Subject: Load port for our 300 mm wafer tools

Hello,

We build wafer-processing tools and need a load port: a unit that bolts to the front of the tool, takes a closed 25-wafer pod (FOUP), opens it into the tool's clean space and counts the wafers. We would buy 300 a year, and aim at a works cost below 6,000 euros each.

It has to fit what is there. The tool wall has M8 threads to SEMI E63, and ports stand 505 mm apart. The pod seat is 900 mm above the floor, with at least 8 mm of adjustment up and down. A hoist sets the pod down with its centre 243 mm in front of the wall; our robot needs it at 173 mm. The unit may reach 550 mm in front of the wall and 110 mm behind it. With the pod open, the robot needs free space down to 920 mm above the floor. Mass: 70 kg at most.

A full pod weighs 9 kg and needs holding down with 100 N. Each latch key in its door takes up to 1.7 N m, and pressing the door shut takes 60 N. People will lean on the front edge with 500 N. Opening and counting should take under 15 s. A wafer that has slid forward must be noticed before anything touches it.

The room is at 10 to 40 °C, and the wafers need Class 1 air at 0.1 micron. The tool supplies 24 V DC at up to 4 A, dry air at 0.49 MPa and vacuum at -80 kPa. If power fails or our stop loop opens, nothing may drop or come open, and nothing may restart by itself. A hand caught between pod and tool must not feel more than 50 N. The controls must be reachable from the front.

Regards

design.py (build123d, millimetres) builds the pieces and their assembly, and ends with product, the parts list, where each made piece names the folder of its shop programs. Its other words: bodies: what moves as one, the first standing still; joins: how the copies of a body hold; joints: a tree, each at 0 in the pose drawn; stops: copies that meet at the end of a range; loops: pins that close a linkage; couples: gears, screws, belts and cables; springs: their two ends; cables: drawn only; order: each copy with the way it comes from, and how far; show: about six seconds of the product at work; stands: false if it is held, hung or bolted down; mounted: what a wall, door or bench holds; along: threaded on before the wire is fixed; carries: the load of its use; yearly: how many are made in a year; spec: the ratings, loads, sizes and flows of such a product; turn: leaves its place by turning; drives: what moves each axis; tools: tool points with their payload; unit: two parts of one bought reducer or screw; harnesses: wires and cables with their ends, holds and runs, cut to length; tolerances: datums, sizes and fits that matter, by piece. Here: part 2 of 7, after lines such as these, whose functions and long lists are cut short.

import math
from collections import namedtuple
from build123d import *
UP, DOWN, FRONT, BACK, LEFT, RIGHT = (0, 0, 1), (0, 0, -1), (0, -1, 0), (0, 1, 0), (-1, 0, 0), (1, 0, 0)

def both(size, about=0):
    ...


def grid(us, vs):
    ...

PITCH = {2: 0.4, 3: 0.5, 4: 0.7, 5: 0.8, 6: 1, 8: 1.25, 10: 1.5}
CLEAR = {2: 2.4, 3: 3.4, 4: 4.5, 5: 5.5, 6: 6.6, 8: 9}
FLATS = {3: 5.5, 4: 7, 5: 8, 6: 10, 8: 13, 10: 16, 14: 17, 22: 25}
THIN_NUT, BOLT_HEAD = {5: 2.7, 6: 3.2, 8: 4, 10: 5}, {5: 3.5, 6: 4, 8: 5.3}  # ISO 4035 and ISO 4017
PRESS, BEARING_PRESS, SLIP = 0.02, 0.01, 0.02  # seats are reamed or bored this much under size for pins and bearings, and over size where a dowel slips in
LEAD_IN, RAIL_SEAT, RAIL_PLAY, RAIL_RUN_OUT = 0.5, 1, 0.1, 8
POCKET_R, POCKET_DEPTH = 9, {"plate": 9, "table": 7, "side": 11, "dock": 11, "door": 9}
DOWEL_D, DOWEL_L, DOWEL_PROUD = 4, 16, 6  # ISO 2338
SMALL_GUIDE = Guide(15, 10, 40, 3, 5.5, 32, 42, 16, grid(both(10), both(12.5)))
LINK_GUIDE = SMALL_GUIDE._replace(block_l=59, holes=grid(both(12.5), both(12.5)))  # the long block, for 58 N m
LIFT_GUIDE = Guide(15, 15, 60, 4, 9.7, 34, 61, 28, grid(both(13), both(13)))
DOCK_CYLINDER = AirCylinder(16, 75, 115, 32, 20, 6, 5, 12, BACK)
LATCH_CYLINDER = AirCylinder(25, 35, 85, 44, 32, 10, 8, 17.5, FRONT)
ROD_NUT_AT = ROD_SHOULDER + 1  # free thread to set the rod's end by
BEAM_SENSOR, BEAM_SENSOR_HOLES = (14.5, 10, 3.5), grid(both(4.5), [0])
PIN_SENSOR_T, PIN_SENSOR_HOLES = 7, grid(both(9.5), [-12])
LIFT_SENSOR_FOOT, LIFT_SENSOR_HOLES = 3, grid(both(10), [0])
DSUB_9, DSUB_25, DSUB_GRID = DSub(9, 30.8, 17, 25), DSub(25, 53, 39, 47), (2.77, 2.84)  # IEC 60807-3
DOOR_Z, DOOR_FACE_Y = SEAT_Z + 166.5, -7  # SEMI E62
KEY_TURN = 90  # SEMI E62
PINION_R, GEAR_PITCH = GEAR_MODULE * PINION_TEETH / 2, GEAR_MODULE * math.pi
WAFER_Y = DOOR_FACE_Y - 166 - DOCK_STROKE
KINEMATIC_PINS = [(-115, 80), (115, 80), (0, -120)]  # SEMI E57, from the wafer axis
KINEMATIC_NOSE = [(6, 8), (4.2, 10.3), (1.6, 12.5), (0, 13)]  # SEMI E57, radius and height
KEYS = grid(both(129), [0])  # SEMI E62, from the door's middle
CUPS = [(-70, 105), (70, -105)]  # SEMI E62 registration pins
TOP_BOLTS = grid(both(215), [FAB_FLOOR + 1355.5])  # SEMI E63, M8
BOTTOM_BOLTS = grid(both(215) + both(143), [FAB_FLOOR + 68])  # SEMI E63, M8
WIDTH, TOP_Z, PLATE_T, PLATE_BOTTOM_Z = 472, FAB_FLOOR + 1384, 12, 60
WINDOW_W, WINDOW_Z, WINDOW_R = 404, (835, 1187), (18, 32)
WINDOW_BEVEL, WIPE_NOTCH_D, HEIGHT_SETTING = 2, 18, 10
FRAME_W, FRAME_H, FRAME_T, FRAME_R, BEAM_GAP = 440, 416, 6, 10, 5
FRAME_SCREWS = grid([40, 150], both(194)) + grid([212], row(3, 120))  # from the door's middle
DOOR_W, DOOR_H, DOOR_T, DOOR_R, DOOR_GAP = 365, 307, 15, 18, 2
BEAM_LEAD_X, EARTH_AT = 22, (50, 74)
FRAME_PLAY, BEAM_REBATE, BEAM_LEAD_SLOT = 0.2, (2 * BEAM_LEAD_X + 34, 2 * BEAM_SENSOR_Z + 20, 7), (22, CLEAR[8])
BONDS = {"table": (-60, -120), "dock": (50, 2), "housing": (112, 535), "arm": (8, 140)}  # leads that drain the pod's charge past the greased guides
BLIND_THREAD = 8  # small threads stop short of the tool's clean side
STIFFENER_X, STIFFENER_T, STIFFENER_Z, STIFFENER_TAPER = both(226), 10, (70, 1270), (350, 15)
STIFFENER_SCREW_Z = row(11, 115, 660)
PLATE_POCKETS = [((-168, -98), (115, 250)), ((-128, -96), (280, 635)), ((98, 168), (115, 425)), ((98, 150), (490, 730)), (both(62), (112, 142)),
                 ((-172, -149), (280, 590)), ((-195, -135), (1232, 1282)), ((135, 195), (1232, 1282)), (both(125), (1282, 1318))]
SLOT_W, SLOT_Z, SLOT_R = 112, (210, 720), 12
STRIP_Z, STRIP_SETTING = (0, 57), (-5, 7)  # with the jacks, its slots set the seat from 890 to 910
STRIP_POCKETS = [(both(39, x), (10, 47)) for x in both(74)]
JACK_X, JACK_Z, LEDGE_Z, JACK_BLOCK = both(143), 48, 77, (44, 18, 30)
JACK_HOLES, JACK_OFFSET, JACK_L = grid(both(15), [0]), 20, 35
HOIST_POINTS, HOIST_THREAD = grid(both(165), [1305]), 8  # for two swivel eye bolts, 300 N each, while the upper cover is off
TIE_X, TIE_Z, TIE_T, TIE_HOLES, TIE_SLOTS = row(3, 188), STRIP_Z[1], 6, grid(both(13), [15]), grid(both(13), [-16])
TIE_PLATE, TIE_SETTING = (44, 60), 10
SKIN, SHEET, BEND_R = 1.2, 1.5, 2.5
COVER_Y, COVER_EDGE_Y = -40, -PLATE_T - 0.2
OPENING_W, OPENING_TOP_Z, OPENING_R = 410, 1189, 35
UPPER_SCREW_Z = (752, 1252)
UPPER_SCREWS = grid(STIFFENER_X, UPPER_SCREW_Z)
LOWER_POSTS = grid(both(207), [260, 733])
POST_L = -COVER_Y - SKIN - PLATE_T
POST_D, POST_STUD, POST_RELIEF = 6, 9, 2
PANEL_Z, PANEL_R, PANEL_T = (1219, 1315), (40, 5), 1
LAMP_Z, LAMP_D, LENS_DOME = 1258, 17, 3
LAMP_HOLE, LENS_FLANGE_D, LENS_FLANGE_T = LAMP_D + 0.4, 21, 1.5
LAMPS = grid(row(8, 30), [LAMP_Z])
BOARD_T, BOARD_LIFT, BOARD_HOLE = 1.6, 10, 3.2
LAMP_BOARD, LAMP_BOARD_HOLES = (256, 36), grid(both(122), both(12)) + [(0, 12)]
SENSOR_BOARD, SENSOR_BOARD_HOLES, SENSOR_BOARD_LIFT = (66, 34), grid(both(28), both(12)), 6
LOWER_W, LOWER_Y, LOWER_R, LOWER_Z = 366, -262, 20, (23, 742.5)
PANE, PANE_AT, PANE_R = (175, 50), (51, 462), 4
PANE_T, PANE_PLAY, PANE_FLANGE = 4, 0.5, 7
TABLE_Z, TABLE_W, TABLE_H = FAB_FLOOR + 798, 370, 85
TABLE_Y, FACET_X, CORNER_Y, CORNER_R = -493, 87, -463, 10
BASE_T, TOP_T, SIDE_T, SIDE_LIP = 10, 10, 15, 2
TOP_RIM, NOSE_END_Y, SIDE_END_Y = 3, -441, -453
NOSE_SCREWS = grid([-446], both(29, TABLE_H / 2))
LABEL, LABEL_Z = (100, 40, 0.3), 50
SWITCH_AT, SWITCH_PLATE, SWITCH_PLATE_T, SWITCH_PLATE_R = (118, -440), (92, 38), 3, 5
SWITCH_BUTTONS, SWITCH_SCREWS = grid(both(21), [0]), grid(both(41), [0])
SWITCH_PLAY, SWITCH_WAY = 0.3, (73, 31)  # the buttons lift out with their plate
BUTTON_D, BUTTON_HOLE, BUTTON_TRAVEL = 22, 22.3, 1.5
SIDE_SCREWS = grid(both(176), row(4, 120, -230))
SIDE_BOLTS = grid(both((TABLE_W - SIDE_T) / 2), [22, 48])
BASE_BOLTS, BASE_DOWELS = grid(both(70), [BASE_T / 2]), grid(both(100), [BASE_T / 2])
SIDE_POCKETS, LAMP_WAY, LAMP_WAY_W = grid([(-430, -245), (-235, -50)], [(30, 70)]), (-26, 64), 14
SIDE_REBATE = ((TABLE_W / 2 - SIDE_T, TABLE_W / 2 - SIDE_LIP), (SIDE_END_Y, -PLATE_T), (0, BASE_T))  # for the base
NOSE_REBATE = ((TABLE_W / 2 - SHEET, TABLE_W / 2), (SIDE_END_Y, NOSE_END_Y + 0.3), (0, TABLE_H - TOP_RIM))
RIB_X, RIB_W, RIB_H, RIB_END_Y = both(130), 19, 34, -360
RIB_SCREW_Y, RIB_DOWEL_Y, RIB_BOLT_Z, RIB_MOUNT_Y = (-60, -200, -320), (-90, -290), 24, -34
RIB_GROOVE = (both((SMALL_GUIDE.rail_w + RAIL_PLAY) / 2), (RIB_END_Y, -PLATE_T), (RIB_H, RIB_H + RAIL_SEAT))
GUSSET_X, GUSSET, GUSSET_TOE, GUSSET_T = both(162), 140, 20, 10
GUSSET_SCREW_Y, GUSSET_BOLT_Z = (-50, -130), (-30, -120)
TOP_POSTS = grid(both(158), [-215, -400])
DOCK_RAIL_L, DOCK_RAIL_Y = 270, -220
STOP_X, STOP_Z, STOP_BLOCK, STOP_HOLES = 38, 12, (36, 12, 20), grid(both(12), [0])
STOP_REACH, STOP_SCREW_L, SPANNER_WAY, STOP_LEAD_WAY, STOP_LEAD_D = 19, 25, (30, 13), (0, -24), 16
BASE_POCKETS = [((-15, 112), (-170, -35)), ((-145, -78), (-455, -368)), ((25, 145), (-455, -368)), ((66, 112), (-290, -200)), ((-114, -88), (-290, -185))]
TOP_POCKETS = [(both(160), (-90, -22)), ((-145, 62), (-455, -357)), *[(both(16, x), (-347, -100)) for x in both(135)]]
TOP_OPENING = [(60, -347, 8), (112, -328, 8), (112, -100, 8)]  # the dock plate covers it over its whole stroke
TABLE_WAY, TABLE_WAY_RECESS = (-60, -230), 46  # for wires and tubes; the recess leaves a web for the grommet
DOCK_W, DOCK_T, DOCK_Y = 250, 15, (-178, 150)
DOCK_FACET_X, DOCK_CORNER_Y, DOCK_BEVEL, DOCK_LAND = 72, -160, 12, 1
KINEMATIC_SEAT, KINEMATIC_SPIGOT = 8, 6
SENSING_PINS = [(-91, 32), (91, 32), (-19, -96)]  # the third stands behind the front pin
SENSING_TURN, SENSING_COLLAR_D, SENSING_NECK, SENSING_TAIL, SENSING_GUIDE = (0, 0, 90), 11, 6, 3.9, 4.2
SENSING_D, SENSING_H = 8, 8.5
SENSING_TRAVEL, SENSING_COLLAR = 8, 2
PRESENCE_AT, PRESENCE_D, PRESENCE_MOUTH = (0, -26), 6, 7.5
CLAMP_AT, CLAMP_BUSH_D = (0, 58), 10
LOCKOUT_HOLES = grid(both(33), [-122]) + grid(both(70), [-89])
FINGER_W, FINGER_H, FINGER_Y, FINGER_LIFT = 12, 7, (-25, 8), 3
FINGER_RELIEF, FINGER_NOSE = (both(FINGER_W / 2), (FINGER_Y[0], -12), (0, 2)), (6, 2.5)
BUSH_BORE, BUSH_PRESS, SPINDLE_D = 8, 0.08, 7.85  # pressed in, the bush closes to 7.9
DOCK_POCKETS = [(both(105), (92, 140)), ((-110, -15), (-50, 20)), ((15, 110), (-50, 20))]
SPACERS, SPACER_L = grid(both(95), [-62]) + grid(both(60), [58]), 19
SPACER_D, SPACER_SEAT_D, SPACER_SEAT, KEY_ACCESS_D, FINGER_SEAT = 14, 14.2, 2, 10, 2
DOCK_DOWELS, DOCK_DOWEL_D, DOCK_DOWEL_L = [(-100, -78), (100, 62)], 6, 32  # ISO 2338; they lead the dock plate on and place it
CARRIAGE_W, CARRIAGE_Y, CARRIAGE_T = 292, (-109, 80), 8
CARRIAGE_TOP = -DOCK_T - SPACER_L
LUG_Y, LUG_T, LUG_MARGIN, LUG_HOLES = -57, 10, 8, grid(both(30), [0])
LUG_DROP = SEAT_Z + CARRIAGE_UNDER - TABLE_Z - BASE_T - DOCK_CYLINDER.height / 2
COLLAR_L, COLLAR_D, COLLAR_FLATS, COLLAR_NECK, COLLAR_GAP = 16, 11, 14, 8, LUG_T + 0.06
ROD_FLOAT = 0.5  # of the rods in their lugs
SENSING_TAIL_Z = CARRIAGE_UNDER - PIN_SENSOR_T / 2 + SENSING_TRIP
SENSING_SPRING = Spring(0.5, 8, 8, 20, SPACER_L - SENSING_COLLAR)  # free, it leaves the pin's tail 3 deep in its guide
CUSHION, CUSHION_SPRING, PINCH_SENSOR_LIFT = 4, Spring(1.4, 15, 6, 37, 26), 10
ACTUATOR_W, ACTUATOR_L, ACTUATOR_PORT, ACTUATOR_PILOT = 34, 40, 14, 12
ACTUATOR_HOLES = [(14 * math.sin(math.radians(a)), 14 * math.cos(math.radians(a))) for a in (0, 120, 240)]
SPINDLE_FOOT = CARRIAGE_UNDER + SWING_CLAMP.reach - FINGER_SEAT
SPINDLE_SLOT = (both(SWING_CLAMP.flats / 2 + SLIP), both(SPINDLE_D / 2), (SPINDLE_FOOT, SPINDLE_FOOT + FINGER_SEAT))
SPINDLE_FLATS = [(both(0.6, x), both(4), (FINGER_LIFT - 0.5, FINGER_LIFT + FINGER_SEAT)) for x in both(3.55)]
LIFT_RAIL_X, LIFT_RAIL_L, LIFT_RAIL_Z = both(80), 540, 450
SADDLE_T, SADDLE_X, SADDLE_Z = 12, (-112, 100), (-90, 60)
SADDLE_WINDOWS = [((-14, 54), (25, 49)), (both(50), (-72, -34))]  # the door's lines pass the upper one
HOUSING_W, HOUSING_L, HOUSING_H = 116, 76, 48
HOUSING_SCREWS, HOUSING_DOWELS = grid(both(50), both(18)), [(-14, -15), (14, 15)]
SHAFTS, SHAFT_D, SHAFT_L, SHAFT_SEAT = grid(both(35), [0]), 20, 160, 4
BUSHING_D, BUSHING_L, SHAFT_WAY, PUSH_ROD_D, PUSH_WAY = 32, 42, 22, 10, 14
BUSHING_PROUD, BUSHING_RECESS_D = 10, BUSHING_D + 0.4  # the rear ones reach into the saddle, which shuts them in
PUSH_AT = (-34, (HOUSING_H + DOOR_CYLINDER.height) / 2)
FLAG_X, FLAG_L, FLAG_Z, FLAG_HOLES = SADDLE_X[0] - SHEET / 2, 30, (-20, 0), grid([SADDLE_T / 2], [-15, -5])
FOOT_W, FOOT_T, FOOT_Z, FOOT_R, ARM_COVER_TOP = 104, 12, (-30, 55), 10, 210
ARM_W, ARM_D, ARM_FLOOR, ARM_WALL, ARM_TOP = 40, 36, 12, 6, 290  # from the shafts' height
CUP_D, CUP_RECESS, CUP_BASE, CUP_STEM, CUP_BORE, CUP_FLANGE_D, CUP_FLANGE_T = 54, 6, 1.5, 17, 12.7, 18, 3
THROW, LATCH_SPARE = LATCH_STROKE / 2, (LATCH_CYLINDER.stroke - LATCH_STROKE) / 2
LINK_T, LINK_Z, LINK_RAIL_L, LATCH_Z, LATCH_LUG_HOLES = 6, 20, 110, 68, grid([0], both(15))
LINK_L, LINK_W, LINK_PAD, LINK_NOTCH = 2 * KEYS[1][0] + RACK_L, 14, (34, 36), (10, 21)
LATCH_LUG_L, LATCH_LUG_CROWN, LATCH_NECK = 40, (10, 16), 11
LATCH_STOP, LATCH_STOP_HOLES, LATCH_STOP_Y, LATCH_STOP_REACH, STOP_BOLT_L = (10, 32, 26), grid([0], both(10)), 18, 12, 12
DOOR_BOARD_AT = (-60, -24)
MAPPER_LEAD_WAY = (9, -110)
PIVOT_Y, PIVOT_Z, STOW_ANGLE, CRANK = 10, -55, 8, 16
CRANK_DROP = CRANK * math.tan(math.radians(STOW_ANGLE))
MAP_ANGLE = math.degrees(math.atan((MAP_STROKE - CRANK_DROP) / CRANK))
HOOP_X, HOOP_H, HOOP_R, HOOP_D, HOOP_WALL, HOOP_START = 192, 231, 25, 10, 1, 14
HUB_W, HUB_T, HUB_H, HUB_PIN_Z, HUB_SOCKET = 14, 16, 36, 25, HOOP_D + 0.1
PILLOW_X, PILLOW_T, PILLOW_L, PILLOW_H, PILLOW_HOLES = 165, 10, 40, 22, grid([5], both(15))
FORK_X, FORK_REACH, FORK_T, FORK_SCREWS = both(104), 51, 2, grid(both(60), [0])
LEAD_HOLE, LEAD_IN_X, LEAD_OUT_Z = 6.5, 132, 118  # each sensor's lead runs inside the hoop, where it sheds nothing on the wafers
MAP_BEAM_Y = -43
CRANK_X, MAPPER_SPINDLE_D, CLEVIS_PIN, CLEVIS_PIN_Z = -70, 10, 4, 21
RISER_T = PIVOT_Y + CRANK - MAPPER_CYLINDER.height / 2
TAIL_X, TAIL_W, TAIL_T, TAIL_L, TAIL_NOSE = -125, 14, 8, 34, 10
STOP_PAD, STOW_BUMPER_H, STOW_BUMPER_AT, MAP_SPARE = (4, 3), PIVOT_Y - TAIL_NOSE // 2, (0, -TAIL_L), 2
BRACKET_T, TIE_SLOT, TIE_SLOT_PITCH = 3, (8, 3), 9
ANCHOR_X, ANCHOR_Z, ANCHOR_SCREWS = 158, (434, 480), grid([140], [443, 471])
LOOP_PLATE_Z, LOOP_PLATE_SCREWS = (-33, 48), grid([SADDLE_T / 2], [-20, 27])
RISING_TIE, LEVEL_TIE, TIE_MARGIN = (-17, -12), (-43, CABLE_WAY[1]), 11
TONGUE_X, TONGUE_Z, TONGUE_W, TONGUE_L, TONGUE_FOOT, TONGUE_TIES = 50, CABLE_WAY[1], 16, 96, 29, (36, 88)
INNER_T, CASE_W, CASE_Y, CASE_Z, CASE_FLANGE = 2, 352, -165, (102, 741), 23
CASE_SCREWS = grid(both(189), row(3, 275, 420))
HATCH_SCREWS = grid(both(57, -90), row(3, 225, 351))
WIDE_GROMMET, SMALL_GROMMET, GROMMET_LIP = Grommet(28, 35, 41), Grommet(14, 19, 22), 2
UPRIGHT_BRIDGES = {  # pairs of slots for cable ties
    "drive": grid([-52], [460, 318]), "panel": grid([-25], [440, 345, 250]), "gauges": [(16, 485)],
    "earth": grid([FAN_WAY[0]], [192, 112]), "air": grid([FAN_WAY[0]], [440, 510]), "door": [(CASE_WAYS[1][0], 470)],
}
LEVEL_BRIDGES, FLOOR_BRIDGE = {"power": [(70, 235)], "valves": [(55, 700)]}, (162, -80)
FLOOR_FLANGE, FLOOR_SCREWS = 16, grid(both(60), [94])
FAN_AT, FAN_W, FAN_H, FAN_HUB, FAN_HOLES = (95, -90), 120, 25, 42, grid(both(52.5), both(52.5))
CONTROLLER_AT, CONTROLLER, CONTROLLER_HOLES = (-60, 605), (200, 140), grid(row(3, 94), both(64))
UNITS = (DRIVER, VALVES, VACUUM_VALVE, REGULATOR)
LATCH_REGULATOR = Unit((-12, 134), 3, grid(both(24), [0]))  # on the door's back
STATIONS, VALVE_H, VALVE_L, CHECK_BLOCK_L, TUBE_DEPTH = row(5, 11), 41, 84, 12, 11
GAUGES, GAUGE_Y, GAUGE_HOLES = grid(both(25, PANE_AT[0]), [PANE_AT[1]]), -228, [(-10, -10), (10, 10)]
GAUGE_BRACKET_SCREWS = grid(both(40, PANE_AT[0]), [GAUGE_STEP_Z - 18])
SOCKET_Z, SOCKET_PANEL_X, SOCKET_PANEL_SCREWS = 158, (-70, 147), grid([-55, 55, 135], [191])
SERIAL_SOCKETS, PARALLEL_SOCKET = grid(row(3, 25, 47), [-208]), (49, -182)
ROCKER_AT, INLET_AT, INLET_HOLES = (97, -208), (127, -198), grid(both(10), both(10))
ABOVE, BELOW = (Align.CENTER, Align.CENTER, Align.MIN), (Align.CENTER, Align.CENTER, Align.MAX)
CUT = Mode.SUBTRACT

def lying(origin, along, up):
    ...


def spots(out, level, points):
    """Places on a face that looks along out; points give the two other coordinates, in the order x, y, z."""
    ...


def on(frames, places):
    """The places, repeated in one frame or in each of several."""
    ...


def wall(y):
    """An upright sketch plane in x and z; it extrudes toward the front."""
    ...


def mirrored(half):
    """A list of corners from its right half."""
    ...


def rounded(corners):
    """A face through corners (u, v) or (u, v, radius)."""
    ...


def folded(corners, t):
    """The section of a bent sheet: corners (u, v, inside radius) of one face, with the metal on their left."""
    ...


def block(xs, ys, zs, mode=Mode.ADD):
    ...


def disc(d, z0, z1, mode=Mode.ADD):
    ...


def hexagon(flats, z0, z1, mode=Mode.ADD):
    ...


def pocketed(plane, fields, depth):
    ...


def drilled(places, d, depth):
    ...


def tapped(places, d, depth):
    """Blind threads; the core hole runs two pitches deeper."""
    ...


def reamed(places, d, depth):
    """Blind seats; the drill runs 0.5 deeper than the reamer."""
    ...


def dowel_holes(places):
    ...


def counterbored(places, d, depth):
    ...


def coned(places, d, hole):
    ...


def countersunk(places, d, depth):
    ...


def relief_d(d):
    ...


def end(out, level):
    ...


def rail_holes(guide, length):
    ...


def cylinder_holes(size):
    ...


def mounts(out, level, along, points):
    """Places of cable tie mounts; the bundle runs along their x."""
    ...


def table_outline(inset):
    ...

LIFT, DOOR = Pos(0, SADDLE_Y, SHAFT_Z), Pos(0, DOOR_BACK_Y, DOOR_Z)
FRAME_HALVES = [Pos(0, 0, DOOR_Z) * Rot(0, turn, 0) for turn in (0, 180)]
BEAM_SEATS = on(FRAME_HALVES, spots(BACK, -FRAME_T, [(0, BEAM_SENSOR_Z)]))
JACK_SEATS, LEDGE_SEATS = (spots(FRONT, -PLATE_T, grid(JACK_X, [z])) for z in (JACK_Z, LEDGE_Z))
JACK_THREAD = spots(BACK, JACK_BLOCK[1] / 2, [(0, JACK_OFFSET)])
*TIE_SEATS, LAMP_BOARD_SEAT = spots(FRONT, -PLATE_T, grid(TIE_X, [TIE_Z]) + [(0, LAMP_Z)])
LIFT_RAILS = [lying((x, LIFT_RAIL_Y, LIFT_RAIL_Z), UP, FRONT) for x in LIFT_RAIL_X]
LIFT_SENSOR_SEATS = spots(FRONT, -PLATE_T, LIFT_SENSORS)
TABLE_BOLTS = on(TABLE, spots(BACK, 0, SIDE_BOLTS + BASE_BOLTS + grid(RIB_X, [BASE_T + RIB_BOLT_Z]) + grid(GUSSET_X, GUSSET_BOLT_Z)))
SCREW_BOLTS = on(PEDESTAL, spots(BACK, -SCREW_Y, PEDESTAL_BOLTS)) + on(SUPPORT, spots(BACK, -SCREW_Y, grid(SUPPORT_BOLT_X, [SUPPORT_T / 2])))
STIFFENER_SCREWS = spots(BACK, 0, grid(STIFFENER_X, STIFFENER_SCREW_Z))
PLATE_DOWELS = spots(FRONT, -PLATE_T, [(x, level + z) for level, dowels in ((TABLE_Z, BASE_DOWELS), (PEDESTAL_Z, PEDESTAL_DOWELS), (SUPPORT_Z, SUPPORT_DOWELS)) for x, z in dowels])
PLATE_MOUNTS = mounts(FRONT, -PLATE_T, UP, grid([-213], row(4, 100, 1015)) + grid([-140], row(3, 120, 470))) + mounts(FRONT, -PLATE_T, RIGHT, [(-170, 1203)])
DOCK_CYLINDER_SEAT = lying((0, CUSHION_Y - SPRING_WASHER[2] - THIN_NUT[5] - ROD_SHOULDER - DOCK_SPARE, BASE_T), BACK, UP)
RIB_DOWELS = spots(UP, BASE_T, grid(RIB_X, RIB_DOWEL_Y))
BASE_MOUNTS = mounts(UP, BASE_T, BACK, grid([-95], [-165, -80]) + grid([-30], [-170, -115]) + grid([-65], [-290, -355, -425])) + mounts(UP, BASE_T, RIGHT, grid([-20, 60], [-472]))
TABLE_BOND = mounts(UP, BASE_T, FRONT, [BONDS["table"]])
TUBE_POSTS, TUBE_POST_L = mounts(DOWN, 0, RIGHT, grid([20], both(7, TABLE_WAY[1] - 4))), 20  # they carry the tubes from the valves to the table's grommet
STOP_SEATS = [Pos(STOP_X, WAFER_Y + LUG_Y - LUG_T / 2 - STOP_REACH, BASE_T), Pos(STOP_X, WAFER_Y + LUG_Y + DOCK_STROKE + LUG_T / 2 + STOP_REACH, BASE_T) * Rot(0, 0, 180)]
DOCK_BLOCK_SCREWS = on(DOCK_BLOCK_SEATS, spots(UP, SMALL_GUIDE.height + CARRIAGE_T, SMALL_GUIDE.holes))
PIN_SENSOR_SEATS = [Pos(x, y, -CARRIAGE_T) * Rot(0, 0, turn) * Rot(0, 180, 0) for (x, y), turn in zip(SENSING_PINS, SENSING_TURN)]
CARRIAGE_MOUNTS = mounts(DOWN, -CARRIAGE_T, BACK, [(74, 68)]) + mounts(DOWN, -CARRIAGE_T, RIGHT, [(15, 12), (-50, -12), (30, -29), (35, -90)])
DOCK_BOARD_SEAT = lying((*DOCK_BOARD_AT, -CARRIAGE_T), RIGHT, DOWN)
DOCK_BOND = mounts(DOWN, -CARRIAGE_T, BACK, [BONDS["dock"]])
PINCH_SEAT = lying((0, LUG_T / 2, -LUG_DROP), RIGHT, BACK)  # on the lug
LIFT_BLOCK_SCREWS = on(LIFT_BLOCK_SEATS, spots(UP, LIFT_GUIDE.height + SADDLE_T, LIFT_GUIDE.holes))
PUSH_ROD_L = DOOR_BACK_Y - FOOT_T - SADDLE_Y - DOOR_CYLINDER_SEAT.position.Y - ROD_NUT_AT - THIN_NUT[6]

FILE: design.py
PUSH_ROD_FLATS = [(both(0.5, x), both(PUSH_ROD_D / 2), both(4, PUSH_ROD_L / 2)) for x in both(PUSH_ROD_D / 2 - 0.5)]
HOUSING_MOUNTS = mounts(FRONT, -HOUSING_L, RIGHT, grid([50, 0], [-17])) + mounts(FRONT, -HOUSING_L, UP, [(-53, 11)])
LOOP_MOUNTS = mounts(RIGHT, SADDLE_X[1] + BRACKET_T, UP, [RISING_TIE]) + mounts(RIGHT, SADDLE_X[1] + BRACKET_T, BACK, [LEVEL_TIE])
TONGUE_MOUNTS = mounts(LEFT, TONGUE_X - BRACKET_T, BACK, [(-FOOT_T - reach, TONGUE_Z) for reach in TONGUE_TIES])

# On the door
KEY_SEATS = spots(BACK, 0, KEYS)
PINION_TURN = Rot(0, 0, -90 - KEY_TURN / 2)
CUP_SEATS = spots(FRONT, CUP_RECESS - DOOR_T, CUPS)
LINK_RAIL_SEAT, LINK_BLOCK_SEAT = spots(BACK, 0, [(0, LINK_Z), (-THROW, LINK_Z)])
LINK = Pos(-THROW, LINK_GUIDE.height, LINK_Z)
RACK_SEATS = [Pos(x, LINK_T, PINION_R - LINK_Z) for x, _ in KEYS]
LATCH_CYLINDER_SEAT = lying((-THROW - COLLAR_L / 2 - THIN_NUT[LATCH_CYLINDER.thread] - ROD_NUT_AT - LATCH_SPARE, 0, LATCH_Z), RIGHT, BACK)
LATCH_ROD_SEAT = LATCH_CYLINDER_SEAT * Pos(LATCH_SPARE, 0, 0)
LATCH_STOP_SEATS = [lying((x, 0, LINK_Z), inward, BACK) for x, inward in zip(both(LINK_L / 2 + THROW + LATCH_STOP_REACH), (RIGHT, LEFT))]
LATCH_STOP_THREAD = spots(RIGHT, LATCH_STOP[0] / 2, [(0, LATCH_STOP_Y)])
LATCH_REGULATOR_SEAT, = spots(BACK, 0, [LATCH_REGULATOR.at])
LATCH_REGULATOR_PORTS = spots(RIGHT, 18, [(0, 14)]) + spots(LEFT, -18, [(0, 14)])
PILLOW_SEATS = [lying((-PILLOW_X, 0, PIVOT_Z), LEFT, BACK), lying((PILLOW_X, 0, PIVOT_Z), RIGHT, BACK)]
CLEVIS = Pos(CRANK_X, PIVOT_Y + CRANK, PIVOT_Z - CRANK_DROP - CLEVIS_PIN_Z)
RISER_SEAT = lying((CRANK_X, 0, CLEVIS.position.Z - THIN_NUT[5] - ROD_NUT_AT - MAP_SPARE), UP, BACK)
MAPPER_CYLINDER_SEAT = RISER_SEAT * Pos(0, 0, RISER_T)
MAPPER_ROD_SEAT = MAPPER_CYLINDER_SEAT * Pos(MAP_SPARE, 0, 0)
YOKE_SEAT = Pos(TAIL_X, 0, PIVOT_Z)
TAIL, TAIL_PIN = DOOR * YOKE_SEAT * Pos(0, PIVOT_Y, 0), end(BACK, HUB_T / 2)
DOOR_BOARD_SEAT = lying((DOOR_BOARD_AT[0], 0, DOOR_BOARD_AT[1]), RIGHT, BACK)
ARM_BOND = mounts(BACK, ARM_FLOOR, DOWN, [BONDS["arm"]])
ARM_MOUNTS = mounts(BACK, ARM_FLOOR, UP, grid([0], [90, 170, 250]))
DOOR_MOUNTS = mounts(BACK, 0, RIGHT, [(12, 104), *grid(both(155), [MAPPER_LEAD_WAY[1]]), (-8, -26)])
BRIDGE_POSTS, BRIDGE_POST_L = mounts(BACK, 0, UP, grid([75], [-8, 50]) + [(-62, 36.5)]), 25  # they carry the lines over the link bar
LEAD_POSTS = mounts(BACK, 0, UP, [(-95, -72)]) + mounts(BACK, 0, (-1, 0, 1), [(120, -44)])  # and these the mapper's leads over its spindle

# On the mapper; the fork lies level while it maps
FORK_SEAT = Pos(0, 0, HOOP_H) * Rot(-MAP_ANGLE, 0, 0) * Pos(0, 0, HOOP_D / 2)
LEAD_HOLES = on(FORK_SEAT, spots(UP, 0, grid(both(LEAD_IN_X), [0]))) + mounts(BACK, HOOP_D / 2, UP, grid(both(HOOP_X), [LEAD_OUT_Z]))
MAP_SENSOR_SEATS = [Pos(x, MAP_BEAM_Y, FORK_T) * Rot(0, 0, math.copysign(90, x)) for x in FORK_X]

# On the drive housing
CONTROLLER_SEAT = lying((CONTROLLER_AT[0], CASE_Y + INNER_T, CONTROLLER_AT[1]), RIGHT, FRONT)
GAUGE_SEATS = spots(FRONT, GAUGE_Y, GAUGES)
CASE_BOND = mounts(FRONT, CASE_Y, DOWN, [BONDS["housing"]])
BRIDGES = {line: mounts(FRONT, CASE_Y, along, points) for along, lines in ((UP, UPRIGHT_BRIDGES), (RIGHT, LEVEL_BRIDGES)) for line, points in lines.items()}
CASE_MOUNTS = mounts(FRONT, CASE_Y, RIGHT, [(-84, 284)]) + mounts(FRONT, CASE_Y, (1, 0, 1), [(8, 280), (30, 272)])
UNIT_SEAT = {unit.at: lying((unit.at[0], CASE_Y, unit.at[1]), RIGHT, FRONT) for unit in UNITS}
UNIT_SCREWS = [(unit.at[0] + x, unit.at[1] + z) for unit in UNITS for x, z in unit.holes]
CASE_NUTS = spots(BACK, CASE_Y + INNER_T, GAUGE_BRACKET_SCREWS + SOCKET_PANEL_SCREWS + UNIT_SCREWS + [BONDS["housing"]])
HATCH_NUTS = spots(RIGHT, INNER_T - CASE_W / 2, HATCH_SCREWS)
FAN_SEAT = Pos(*FAN_AT, CASE_Z[0])
VALVE_PORTS, MANIFOLD_PORTS = spots(UP, VALVE_H, grid(STATIONS, both(6))), spots(FRONT, -25, grid(both(34), [7.5]))
VACUUM_PORTS = spots(FRONT, -9, [(-8, 16)]) + spots(BACK, 9, [(8, 16)])
REGULATOR_PORTS = spots(LEFT, -20, [(0, 25)]) + spots(RIGHT, 20, [(0, 25)]) + end(UP, 45)
FITTING_PORTS = spots(RIGHT, 17, [(0, 9)]) + spots(LEFT, -17, [(0, 9)])
BULKHEAD_PORTS = end(UP, 12) + end(DOWN, -20)
SERIAL_SEATS = [Pos(x, y, SOCKET_Z + INNER_T) * Rot(0, 0, 90) for x, y in SERIAL_SOCKETS]
PARALLEL_SEAT, INLET_SEAT = spots(UP, SOCKET_Z + INNER_T, [PARALLEL_SOCKET, INLET_AT])
JACK_POSTS = on(SERIAL_SEATS, spots(DOWN, -INNER_T, grid(both(DSUB_9.pitch / 2), [0]))) + on(PARALLEL_SEAT, spots(DOWN, -INNER_T, grid(both(DSUB_25.pitch / 2), [0])))


# ================================================================ Port frame
def make_port_plate():
    with BuildPart() as part:
        block(both(WIDTH / 2), (-PLATE_T, 0), (PLATE_BOTTOM_Z, TOP_Z))
        with BuildSketch(wall(0)):
            add(rounded(mirrored([(WINDOW_W / 2, z, r) for z, r in zip(WINDOW_Z, WINDOW_R)])))
        extrude(amount=PLATE_T, mode=CUT)
        chamfer(part.faces().sort_by(Axis.Y)[0].inner_wires()[0].edges(), WINDOW_BEVEL)
        with BuildSketch(wall(0)):  # slot for the door arm
            add(rounded(mirrored([(SLOT_W / 2, z, SLOT_R) for z in SLOT_Z])))
        extrude(amount=PLATE_T, mode=CUT)
        with BuildSketch(wall(0)):  # rebate for the frame halves and the protrusion sensors
            with Locations((0, DOOR_Z)):
                RectangleRounded(FRAME_W + FRAME_PLAY, FRAME_H + FRAME_PLAY, FRAME_R)
                RectangleRounded(*BEAM_REBATE)
        extrude(amount=FRAME_T, mode=CUT)
        drilled(spots(FRONT, -PLATE_T, [(0, WINDOW_Z[0])]), WIPE_NOTCH_D, PLATE_T - FRAME_T)  # notch for wiping the beam's gap
        with BuildSketch(*on(BEAM_SEATS, [Pos(BEAM_LEAD_X, 0)])):  # ways for the sensors' leads
            SlotOverall(*BEAM_LEAD_SLOT)
        extrude(amount=-PLATE_T, mode=CUT)
        with BuildSketch(*LIFT_RAILS):  # seats whose flanks line the rails up
            RectangleRounded(LIFT_RAIL_L + 2 * RAIL_RUN_OUT, LIFT_GUIDE.rail_w + RAIL_PLAY, RAIL_RUN_OUT - 1)
        extrude(amount=RAIL_SEAT, mode=CUT)
        pocketed(wall(-PLATE_T), PLATE_POCKETS, -POCKET_DEPTH["plate"])
        drilled(PLATE_DOWELS, DOWEL_D - PRESS, PLATE_T)
        drilled(on(BEAM_SEATS, spots(UP, 0, BEAM_SENSOR_HOLES)), 2, PLATE_T)
        with BuildSketch(wall(0)):  # SEMI E63 bolts
            with Locations(*TOP_BOLTS):
                SlotCenterToCenter(2 * HEIGHT_SETTING, CLEAR[8], rotation=90)
        extrude(amount=PLATE_T, mode=CUT)
        counterbored(TABLE_BOLTS + SCREW_BOLTS, 5, PLATE_T)
        counterbored(STIFFENER_SCREWS, 4, PLATE_T)
        tapped(on(LIFT_SENSOR_SEATS, spots(UP, 0, LIFT_SENSOR_HOLES)) + on(LAMP_BOARD_SEAT, spots(UP, 0, LAMP_BOARD_HOLES)) + PLATE_MOUNTS, 3, BLIND_THREAD)
        tapped(on(LIFT_RAILS, spots(UP, 0, rail_holes(LIFT_GUIDE, LIFT_RAIL_L))) + spots(FRONT, -PLATE_T, CASE_SCREWS + FLOOR_SCREWS + ANCHOR_SCREWS + [EARTH_AT]), 4, BLIND_THREAD)
        drilled(on(FRAME_HALVES, spots(BACK, 0, FRAME_SCREWS)), 4, PLATE_T)
        drilled(on(LEDGE_SEATS, spots(UP, 0, JACK_HOLES)) + on(TIE_SEATS, spots(UP, 0, TIE_HOLES)), 5, PLATE_T)
        drilled(spots(FRONT, -PLATE_T, LOWER_POSTS), POST_D, PLATE_T)
        drilled(spots(FRONT, -PLATE_T, HOIST_POINTS), HOIST_THREAD, PLATE_T)
    return part.part


def make_plate_stiffener():
    with BuildPart() as part:
        (low, high), (run, toe) = STIFFENER_Z, STIFFENER_TAPER
        with BuildSketch(Plane.YZ):
            add(rounded([(0, low), (0, high), (-POST_L, high, 4), (-POST_L, low + run), (-toe, low, 4)]))
        extrude(amount=STIFFENER_T / 2, both=True)
        tapped(spots(BACK, 0, grid([0], STIFFENER_SCREW_Z)) + spots(FRONT, -POST_L, grid([0], UPPER_SCREW_Z)), 4, 11)
    return part.part


def make_frame_half():
    """The face that the pod's rim docks to (SEMI E62)."""
    with BuildPart() as part:
        with BuildSketch(wall(0)):
            RectangleRounded(FRAME_W, FRAME_H, FRAME_R)
            RectangleRounded(DOOR_W + 2 * DOOR_GAP, DOOR_H + 2 * DOOR_GAP, DOOR_R + DOOR_GAP, mode=CUT)
        extrude(amount=FRAME_T)
        chamfer(part.faces().sort_by(Axis.Y)[0].inner_wires()[0].edges(), 1)
        split(bisect_by=Plane.YZ.offset(BEAM_GAP / 2))
        countersunk(spots(BACK, 0, FRAME_SCREWS), 4, FRAME_T)
    return part.part


def make_base_strip():
    with BuildPart() as part:
        with BuildSketch(wall(0)):
            add(rounded(mirrored([(WIDTH / 2, z) for z in STRIP_Z])))
            with Locations(*BOTTOM_BOLTS):
                SlotCenterPoint((0, sum(STRIP_SETTING) / 2), (0, STRIP_SETTING[1]), CLEAR[8], mode=CUT)
        extrude(amount=PLATE_T)
        pocketed(wall(-PLATE_T), STRIP_POCKETS, -POCKET_DEPTH["plate"])
        drilled(on(JACK_SEATS, spots(UP, 0, JACK_HOLES)) + on(TIE_SEATS, spots(UP, 0, TIE_SLOTS)), 5, PLATE_T)
    return part.part


def make_ledge():
    with BuildPart() as part:
        Box(*JACK_BLOCK, align=ABOVE)
        counterbored(spots(UP, JACK_BLOCK[2], JACK_HOLES), 5, JACK_BLOCK[2])
    return part.part


def make_jack_block():
    with BuildPart() as part:
        add(make_ledge())
        drilled(JACK_THREAD, 8, JACK_BLOCK[1])
    return part.part


def make_tie_plate():
    with BuildPart() as part:
        with BuildSketch():
            RectangleRounded(*TIE_PLATE, 4)
            with Locations(*TIE_SLOTS):
                SlotCenterToCenter(TIE_SETTING, CLEAR[5], rotation=90, mode=CUT)
        extrude(amount=TIE_T)
        drilled(spots(UP, TIE_T, TIE_HOLES), CLEAR[5], TIE_T)
    return part.part


# ================================================================ Covers
LEDGE_X, TABLE_TOP_Z = TABLE_W / 2 + 1, TABLE_Z + TABLE_H
OPENING = [(OPENING_W / 2, OPENING_TOP_Z, OPENING_R), (OPENING_W / 2, TABLE_TOP_Z, BEND_R), (LEDGE_X, TABLE_TOP_Z)]
COVER_EDGE = [(WIDTH / 2, COVER_Y, BEND_R), (WIDTH / 2, COVER_EDGE_Y)]
LOWER_SECTION = mirrored([(LOWER_W / 2, LOWER_Y, LOWER_R - SKIN), (LOWER_W / 2, COVER_Y, BEND_R), *COVER_EDGE])


def make_upper_cover():
    with BuildPart() as part:
        with BuildSketch(Plane.XY.offset(TABLE_Z)):
            add(folded(mirrored(COVER_EDGE), SKIN))
        extrude(amount=TOP_Z - TABLE_Z)
        with BuildSketch(wall(COVER_Y + SKIN)):
            add(rounded(mirrored([*OPENING, (LEDGE_X, TABLE_Z)])[::-1]))
        extrude(amount=SKIN, mode=CUT)
        drilled(spots(FRONT, COVER_Y, LAMPS), LAMP_HOLE, SKIN)
        drilled(spots(FRONT, COVER_Y, UPPER_SCREWS), CLEAR[4], SKIN)
    return part.part


def make_cover_cap():
    with BuildPart() as part:
        with BuildSketch():
            add(rounded(mirrored([(WIDTH / 2 - SKIN, COVER_Y + SKIN, BEND_R), (WIDTH / 2 - SKIN, COVER_EDGE_Y)])))
        extrude(amount=SKIN)
    return part.part


def make_window_liner():
    with BuildPart() as part:
        with BuildSketch(wall(COVER_EDGE_Y)):
            add(folded(mirrored(OPENING), SKIN))
        extrude(amount=COVER_EDGE_Y - COVER_Y - SKIN)
    return part.part


def make_lamp_panel():
    with BuildPart() as part:
        with BuildSketch():
            add(rounded(mirrored([(OPENING_W / 2, z - LAMP_Z, r) for z, r in zip(PANEL_Z, PANEL_R)])))
            with Locations(*[(x, 0) for x, _ in LAMPS]):
                Circle(LAMP_HOLE / 2, mode=CUT)
        extrude(amount=PANEL_T)
    return part.part


def make_lamp_lens():
    with BuildPart() as part:
        r, face = LAMP_D / 2, SKIN + PANEL_T + 0.5
        with BuildSketch(Plane.XZ):
            with BuildLine():
                Polyline((0, face + LENS_DOME), (0, -LENS_FLANGE_T), (LENS_FLANGE_D / 2, -LENS_FLANGE_T), (LENS_FLANGE_D / 2, 0), (r, 0), (r, face))
                TangentArc((0, face + LENS_DOME), (r, face), tangent=(1, 0))
            make_face()
        revolve(axis=Axis.Z)
    return part.part


def make_lower_post():
    with BuildPart() as part:
        disc(POST_D, -POST_STUD, -POST_RELIEF)
        chamfer(part.edges().sort_by(Axis.Z)[0], 0.7 * PITCH[POST_D])
        disc(relief_d(POST_D), -POST_RELIEF, 0)
        hexagon(FLATS[POST_D], 0, POST_L)
        tapped(end(UP, POST_L), POST_D, 11)
    return part.part


def make_lower_cover():
    with BuildPart() as part:
        with BuildSketch(Plane.XY.offset(LOWER_Z[0])):
            add(folded(LOWER_SECTION, SKIN))
        extrude(amount=LOWER_Z[1] - LOWER_Z[0])
        with BuildSketch(wall(LOWER_Y + SKIN)):
            with Locations(PANE_AT):
                RectangleRounded(*PANE, PANE_R)
        extrude(amount=SKIN, mode=CUT)
        drilled(spots(FRONT, COVER_Y, LOWER_POSTS), CLEAR[6], SKIN)
    return part.part


def make_gauge_window():
    with BuildPart() as part:
        with BuildSketch():
            RectangleRounded(PANE[0] - PANE_PLAY, PANE[1] - PANE_PLAY, PANE_R)
        extrude(amount=SKIN)
        with BuildSketch():  # bonding flange
            RectangleRounded(PANE[0] + 2 * PANE_FLANGE, PANE[1] + 2 * PANE_FLANGE, PANE_R)
        extrude(amount=SKIN - PANE_T)
    return part.part


def bare_board(size, holes):
    with BuildPart() as part:
        Box(*size, BOARD_T, align=ABOVE)
        drilled(spots(UP, BOARD_T, holes), BOARD_HOLE, BOARD_T)
    return part.part


def make_lamp_board():
    return bare_board(LAMP_BOARD, LAMP_BOARD_HOLES)


# ================================================================ Table
NOSE_SECTION = mirrored([(FACET_X, TABLE_Y, SHEET), (TABLE_W / 2, CORNER_Y, CORNER_R - SHEET), (TABLE_W / 2, NOSE_END_Y)])
NOSE_SCREW_SEATS = spots(LEFT, -TABLE_W / 2, NOSE_SCREWS) + spots(RIGHT, TABLE_W / 2, NOSE_SCREWS)


def make_table_base():
    with BuildPart() as part:
        with BuildSketch():
            add(table_outline(SIDE_LIP))
        extrude(amount=BASE_T)
        drilled(spots(UP, BASE_T, [TABLE_WAY]), TABLE_WAY_RECESS, BASE_T - INNER_T)
        drilled(spots(UP, BASE_T, [TABLE_WAY]), WIDE_GROMMET.hole, BASE_T)
        pocketed(Plane.XY.offset(BASE_T), BASE_POCKETS, -POCKET_DEPTH["table"])
        counterbored(spots(DOWN, 0, SIDE_SCREWS + TOP_POSTS), 4, BASE_T)
        counterbored(spots(DOWN, 0, grid(RIB_X, RIB_SCREW_Y)) + spots(UP, BASE_T, grid(GUSSET_X, GUSSET_SCREW_Y)), 5, BASE_T)
        drilled(on(DOCK_CYLINDER_SEAT, spots(UP, 0, cylinder_holes(DOCK_CYLINDER))) + on(STOP_SEATS, spots(UP, 0, STOP_HOLES)) + TABLE_BOND, 4, BASE_T)
        drilled(on(Pos(0, WAFER_Y), spots(UP, BASE_T, SPACERS)), KEY_ACCESS_D, BASE_T)  # the key reaches the dock plate's screws here
        with BuildSketch(STOP_SEATS[1] * Pos(0, STOP_REACH - SPANNER_WAY[1] / 2)):  # the docked stop is set from below, behind the lower cover
            SlotOverall(*SPANNER_WAY)
        extrude(amount=-BASE_T, mode=CUT)
        drilled(on(STOP_SEATS[1], spots(UP, 0, [STOP_LEAD_WAY])), STOP_LEAD_D, BASE_T)  # for the stop switch's lead
        tapped(spots(BACK, -PLATE_T, BASE_BOLTS), 5, 12)
        dowel_holes(spots(BACK, -PLATE_T, BASE_DOWELS))
        drilled(RIB_DOWELS, DOWEL_D - PRESS, BASE_T)
        tapped(BASE_MOUNTS, 3, 6)
        drilled(TUBE_POSTS, 3, BASE_T)
    return part.part

def make_right_side():
    with BuildPart() as part:
        outer = TABLE_W / 2
        block((outer - SIDE_T, outer), (SIDE_END_Y, -PLATE_T), (0, TABLE_H - TOP_RIM))
        block(*SIDE_REBATE, CUT)
        block(*NOSE_REBATE, CUT)
        pocketed(Plane.YZ.offset(outer - SIDE_T), SIDE_POCKETS, POCKET_DEPTH["side"])
        tapped(spots(DOWN, BASE_T, SIDE_SCREWS), 4, 13)
        tapped(spots(BACK, -PLATE_T, SIDE_BOLTS), 5, 12)
        drilled(NOSE_SCREW_SEATS, 3, SIDE_T)
    return part.part


def make_left_side():
    with BuildPart() as part:
        mirror(make_right_side(), Plane.YZ)
        with BuildSketch(Plane.YZ):  # the lamp cable leaves behind the upper cover
            SlotCenterPoint((-PLATE_T, LAMP_WAY[1]), LAMP_WAY, LAMP_WAY_W)
        extrude(amount=-TABLE_W, mode=CUT)
    return part.part


def make_table_nose():
    with BuildPart() as part:
        with BuildSketch():
            add(folded(NOSE_SECTION, SHEET))
        extrude(amount=TABLE_H - TOP_RIM - 0.2)
        drilled(NOSE_SCREW_SEATS, CLEAR[3], SHEET)
    return part.part


def make_warning_label():
    with BuildPart() as part:
        with BuildSketch():
            RectangleRounded(*LABEL[:2], 1)
        extrude(amount=LABEL[2])
    return part.part


def make_table_top():
    with BuildPart() as part:
        with BuildSketch():
            add(table_outline(0))
        extrude(amount=-TOP_RIM)
        chamfer(part.faces().sort_by(Axis.Z)[-1].edges().sort_by(Axis.Y)[:-1], 1)
        with BuildSketch():  # spigot between the sides
            add(table_outline(SIDE_LIP))
            Rectangle(TABLE_W - 2 * SIDE_T - 0.4, -2 * TABLE_Y, mode=Mode.INTERSECT)
        extrude(amount=-TOP_T)
        with BuildSketch():
            add(rounded(mirrored(TOP_OPENING)))
        extrude(amount=-TOP_T, mode=CUT)
        block(both(TABLE_W / 2), (-PLATE_T - 0.5, 0), (-TOP_T, 0), CUT)  # clear of the frame screws' tips
        pocketed(Plane.XY.offset(-TOP_T), TOP_POCKETS, POCKET_DEPTH["table"])
        with BuildSketch(Pos(*SWITCH_AT)):
            RectangleRounded(*SWITCH_PLATE, SWITCH_PLATE_R)
            offset(amount=SWITCH_PLAY)
        extrude(amount=-SWITCH_PLATE_T, mode=CUT)
        with BuildSketch(Pos(*SWITCH_AT)):
            SlotOverall(*SWITCH_WAY)
        extrude(amount=-TOP_T, mode=CUT)
        drilled(on(Pos(*SWITCH_AT), spots(UP, 0, SWITCH_SCREWS)), 3, TOP_T)
        tapped(spots(DOWN, -TOP_T, TOP_POSTS), 4, 6)
    return part.part


def make_switch_plate():
    with BuildPart() as part:
        with BuildSketch():
            RectangleRounded(*SWITCH_PLATE, SWITCH_PLATE_R)
        extrude(amount=-SWITCH_PLATE_T)
        drilled(spots(UP, 0, SWITCH_BUTTONS), BUTTON_HOLE, SWITCH_PLATE_T)
        countersunk(spots(UP, 0, SWITCH_SCREWS), 3, SWITCH_PLATE_T)
    return part.part


def make_table_rib():
    with BuildPart() as part:
        block(both(RIB_W / 2), (RIB_END_Y, -PLATE_T), (0, RIB_H + RAIL_SEAT))
        block(*RIB_GROOVE, CUT)
        dowel_holes(spots(DOWN, 0, grid([0], RIB_DOWEL_Y)))
        tapped(spots(UP, RIB_H, [(0, DOCK_RAIL_Y + along) for along, _ in rail_holes(SMALL_GUIDE, DOCK_RAIL_L)] + [(0, RIB_MOUNT_Y)]), 3, 8)
        tapped(spots(DOWN, 0, grid([0], RIB_SCREW_Y)) + spots(BACK, -PLATE_T, [(0, RIB_BOLT_Z)]), 5, 13)
    return part.part


def make_gusset():
    with BuildPart() as part:
        with BuildSketch(Plane.YZ):
            with Locations((-PLATE_T, 0)):
                add(rounded([(0, 0), (-GUSSET, 0), (-GUSSET, -GUSSET_TOE), (-GUSSET_TOE, -GUSSET), (0, -GUSSET)]))
        extrude(amount=GUSSET_T / 2, both=True)
        tapped(spots(UP, 0, grid([0], GUSSET_SCREW_Y)) + spots(BACK, -PLATE_T, grid([0], GUSSET_BOLT_Z)), 5, 13)
    return part.part


def make_stop_block():
    with BuildPart() as part:
        Box(*STOP_BLOCK, align=ABOVE)
        counterbored(spots(UP, STOP_BLOCK[2], STOP_HOLES), 4, STOP_BLOCK[2])
        drilled(spots(BACK, STOP_BLOCK[1] / 2, [(0, STOP_Z)]), 6, STOP_BLOCK[1])
    return part.part


# ================================================================ Dock
def make_dock_plate():
    with BuildPart() as part:
        front, rear = DOCK_Y
        with BuildSketch():
            add(rounded(mirrored([(DOCK_FACET_X, front), (DOCK_W / 2, DOCK_CORNER_Y, 8), (DOCK_W / 2, rear, 6)])))
        extrude(amount=-DOCK_T)
        with BuildSketch(Plane.YZ):
            Polygon((front, DOCK_LAND - DOCK_T), (front + DOCK_BEVEL, 0), (front, 0), align=None)
        extrude(amount=DOCK_W / 2, both=True, mode=CUT)
        pocketed(Plane.XY.offset(-DOCK_T), DOCK_POCKETS, POCKET_DEPTH["dock"])
        reamed(spots(UP, 0, KINEMATIC_PINS), KINEMATIC_SEAT, KINEMATIC_SPIGOT + 0.5)
        counterbored(spots(DOWN, -DOCK_T, KINEMATIC_PINS), 4, DOCK_T)
        drilled(spots(UP, 0, SENSING_PINS), SENSING_D, DOCK_T)
        drilled(spots(UP, 0, [CLAMP_AT]), CLAMP_BUSH_D, DOCK_T)
        drilled(spots(UP, 0, [PRESENCE_AT]), CLEAR[PRESENCE_D], DOCK_T)
        coned(spots(UP, 0, [PRESENCE_AT]), PRESENCE_MOUTH, CLEAR[PRESENCE_D])
        reamed(spots(DOWN, -DOCK_T, DOCK_DOWELS), DOCK_DOWEL_D + SLIP, DOCK_DOWEL_L - CARRIAGE_T - SPACER_L + 1)
        drilled(spots(UP, 0, LOCKOUT_HOLES), 4, DOCK_T)  # M4 for the fab's lock-out pins under the pod's info pads
        tapped(spots(DOWN, -DOCK_T, SPACERS), 5, 10)
    return part.part


def make_kinematic_pin():
    """SEMI E57: 12 across and 13 high; it bears at 45 degrees in a groove whose apex lies 14.5 up."""
    with BuildPart() as part:
        with BuildSketch(Plane.XZ):
            with BuildLine():
                fit, (shoulder, contact, crown, tip) = (KINEMATIC_SEAT - SLIP) / 2, KINEMATIC_NOSE
                Polyline(tip, (0, -KINEMATIC_SPIGOT), (KINEMATIC_SEAT / 2 - LEAD_IN, -KINEMATIC_SPIGOT), (fit, LEAD_IN - KINEMATIC_SPIGOT), (fit, 0), (shoulder[0], 0), shoulder)
                ThreePointArc(shoulder, contact, crown)
                TangentArc(tip, crown, tangent=(1, 0))
            make_face()
        revolve(axis=Axis.Z)
        tapped(end(DOWN, -KINEMATIC_SPIGOT), 4, 9)
    return part.part


def make_sensing_pin():
    with BuildPart() as part:
        disc(SENSING_D - 0.1, -DOCK_T, SENSING_H)
        fillet(part.edges().sort_by(Axis.Z)[-1], 1)
        disc(SENSING_COLLAR_D, -DOCK_T - SENSING_COLLAR, -DOCK_T)
        disc(SENSING_NECK, CARRIAGE_TOP + SENSING_TRAVEL, -DOCK_T)
        disc(SENSING_TAIL, SENSING_TAIL_Z, -DOCK_T)  # its tail breaks the sensor's beam
    return part.part


def coil(size):
    with BuildPart() as part:
        disc(size.outer, 0, size.fitted)
        disc(size.outer - 2 * size.wire, 0, size.fitted, CUT)
    return part.part


def make_sensing_spring():
    return coil(SENSING_SPRING)


def make_cushion_spring():
    return coil(CUSHION_SPRING)


def make_clamp_finger():
    """Turns over the ledge of the pod's centre hold-down (SEMI E47.1) and draws the pod onto its pins."""
    with BuildPart() as part:
        tip, heel = FINGER_Y
        with BuildSketch():
            add(rounded(mirrored([(FINGER_W / 2, tip, 2), (FINGER_W / 2, heel, 4)])))
        extrude(amount=FINGER_H)
        block(*FINGER_RELIEF, CUT)
        with BuildSketch(Plane.YZ):
            Polygon((tip, FINGER_H - FINGER_NOSE[1]), (tip + FINGER_NOSE[0], FINGER_H), (tip, FINGER_H), align=None)
        extrude(amount=FINGER_W, both=True, mode=CUT)
        with BuildSketch():  # takes the spindle's flats
            SlotOverall(12, 6, rotation=90)
        extrude(amount=FINGER_SEAT, mode=CUT)
        counterbored(end(UP, FINGER_H), 3, FINGER_H)
    return part.part


def make_clamp_spindle():
    """Keyed to the clamp's rod below and to the finger above; one screw draws all three together."""
    with BuildPart() as part:
        disc(SPINDLE_D, SPINDLE_FOOT, FINGER_LIFT + FINGER_SEAT)
        disc(CLEAR[3], SPINDLE_FOOT, FINGER_LIFT + FINGER_SEAT, CUT)
        for box in (*SPINDLE_FLATS, SPINDLE_SLOT):
            block(*box, CUT)
    return part.part


def make_dock_spacer():
    with BuildPart() as part:
        disc(SPACER_D, -SPACER_SEAT, SPACER_L)
        disc(CLEAR[5], -SPACER_SEAT, SPACER_L, CUT)
    return part.part


def make_dock_carriage():
    with BuildPart() as part:
        with BuildSketch():
            add(rounded(mirrored([(CARRIAGE_W / 2, y, 4) for y in CARRIAGE_Y])))
        extrude(amount=-CARRIAGE_T)
        drilled(DOCK_BLOCK_SCREWS, CLEAR[3], CARRIAGE_T)
        counterbored(on(Pos(*CLAMP_AT), spots(UP, 0, ACTUATOR_HOLES)), 3, CARRIAGE_T)
        counterbored(on(Pos(0, LUG_Y), spots(UP, 0, LUG_HOLES)), 4, CARRIAGE_T)
        drilled(spots(UP, 0, SPACERS), CLEAR[5], CARRIAGE_T)
        drilled(spots(UP, 0, SPACERS), SPACER_SEAT_D, SPACER_SEAT)
        drilled(spots(UP, 0, DOCK_DOWELS), DOCK_DOWEL_D - PRESS, CARRIAGE_T)
        drilled(spots(UP, 0, SENSING_PINS), SENSING_GUIDE, CARRIAGE_T)
        drilled(DOCK_BOND, 4, CARRIAGE_T)
        drilled(on(PIN_SENSOR_SEATS, spots(UP, 0, PIN_SENSOR_HOLES)) + on(DOCK_BOARD_SEAT, spots(UP, 0, SENSOR_BOARD_HOLES)) + CARRIAGE_MOUNTS, 3, CARRIAGE_T)
        drilled(spots(UP, 0, [CLAMP_AT]), ACTUATOR_PILOT, CARRIAGE_T)
        drilled(spots(UP, 0, [PRESENCE_AT]), PRESENCE_D, CARRIAGE_T)
    return part.part


def make_dock_lug():
    """A fork over the plunger's neck; its wing meets the two stop screws."""
    with BuildPart() as part:
        with BuildSketch(wall(0)):
            add(rounded(mirrored([(STOP_X + LUG_MARGIN, -LUG_DROP - LUG_MARGIN, 2), (STOP_X + LUG_MARGIN, 0)])))
            with Locations((0, -LUG_DROP - 5)):
                SlotCenterToCenter(11, COLLAR_NECK + ROD_FLOAT, rotation=90, mode=CUT)
        extrude(amount=LUG_T / 2, both=True)
        tapped(spots(UP, 0, LUG_HOLES), 4, 11)
        drilled(on(PINCH_SEAT, spots(UP, 0, PIN_SENSOR_HOLES)), 3, LUG_T)
    return part.part


def make_dock_plunger():
    """Its head pulls the lug back; its shoulder holds the docked pod once the cushion is used up."""
    with BuildPart() as part:
        head = CUSHION_SPRING.fitted + LUG_T
        disc(COLLAR_D, 0, CUSHION_SPRING.fitted - CUSHION)
        disc(COLLAR_NECK, 0, head)
        disc(COLLAR_D, head, head + 3)
        disc(SENSING_TAIL, head, head + PINCH_SENSOR_LIFT + (PIN_SENSOR_T - CUSHION) / 2)
        tapped(end(DOWN, 0), DOCK_CYLINDER.thread, 10)
    return part.part


def make_rod_collar():
    with BuildPart() as part:
        hexagon(COLLAR_FLATS, *both(COLLAR_L / 2))
        hexagon(COLLAR_FLATS, *both(COLLAR_GAP / 2), CUT)
        disc(LATCH_NECK, *both(COLLAR_L / 2))
        disc(LATCH_CYLINDER.thread, *both(COLLAR_L / 2), CUT)
    return part.part


# ================================================================ Lift
def make_lift_saddle():
    with BuildPart() as part:
        block(SADDLE_X, (0, SADDLE_T), SADDLE_Z)
        pocketed(wall(SADDLE_T), SADDLE_WINDOWS, SADDLE_T)
        drilled(spots(FRONT, 0, HOUSING_DOWELS), DOWEL_D - PRESS, SADDLE_T)
        counterbored(LIFT_BLOCK_SCREWS, 4, SADDLE_T)
        counterbored(spots(BACK, SADDLE_T, HOUSING_SCREWS), 5, SADDLE_T)
        drilled(spots(FRONT, 0, SHAFTS), SHAFT_WAY, SADDLE_T)
        drilled(spots(FRONT, 0, SHAFTS), BUSHING_RECESS_D, BUSHING_PROUD)
        drilled(spots(FRONT, 0, [PUSH_AT]), PUSH_WAY, SADDLE_T)
        tapped(spots(LEFT, SADDLE_X[0], FLAG_HOLES), 3, 8)
        tapped(spots(RIGHT, SADDLE_X[1], LOOP_PLATE_SCREWS), 4, 10)
    return part.part
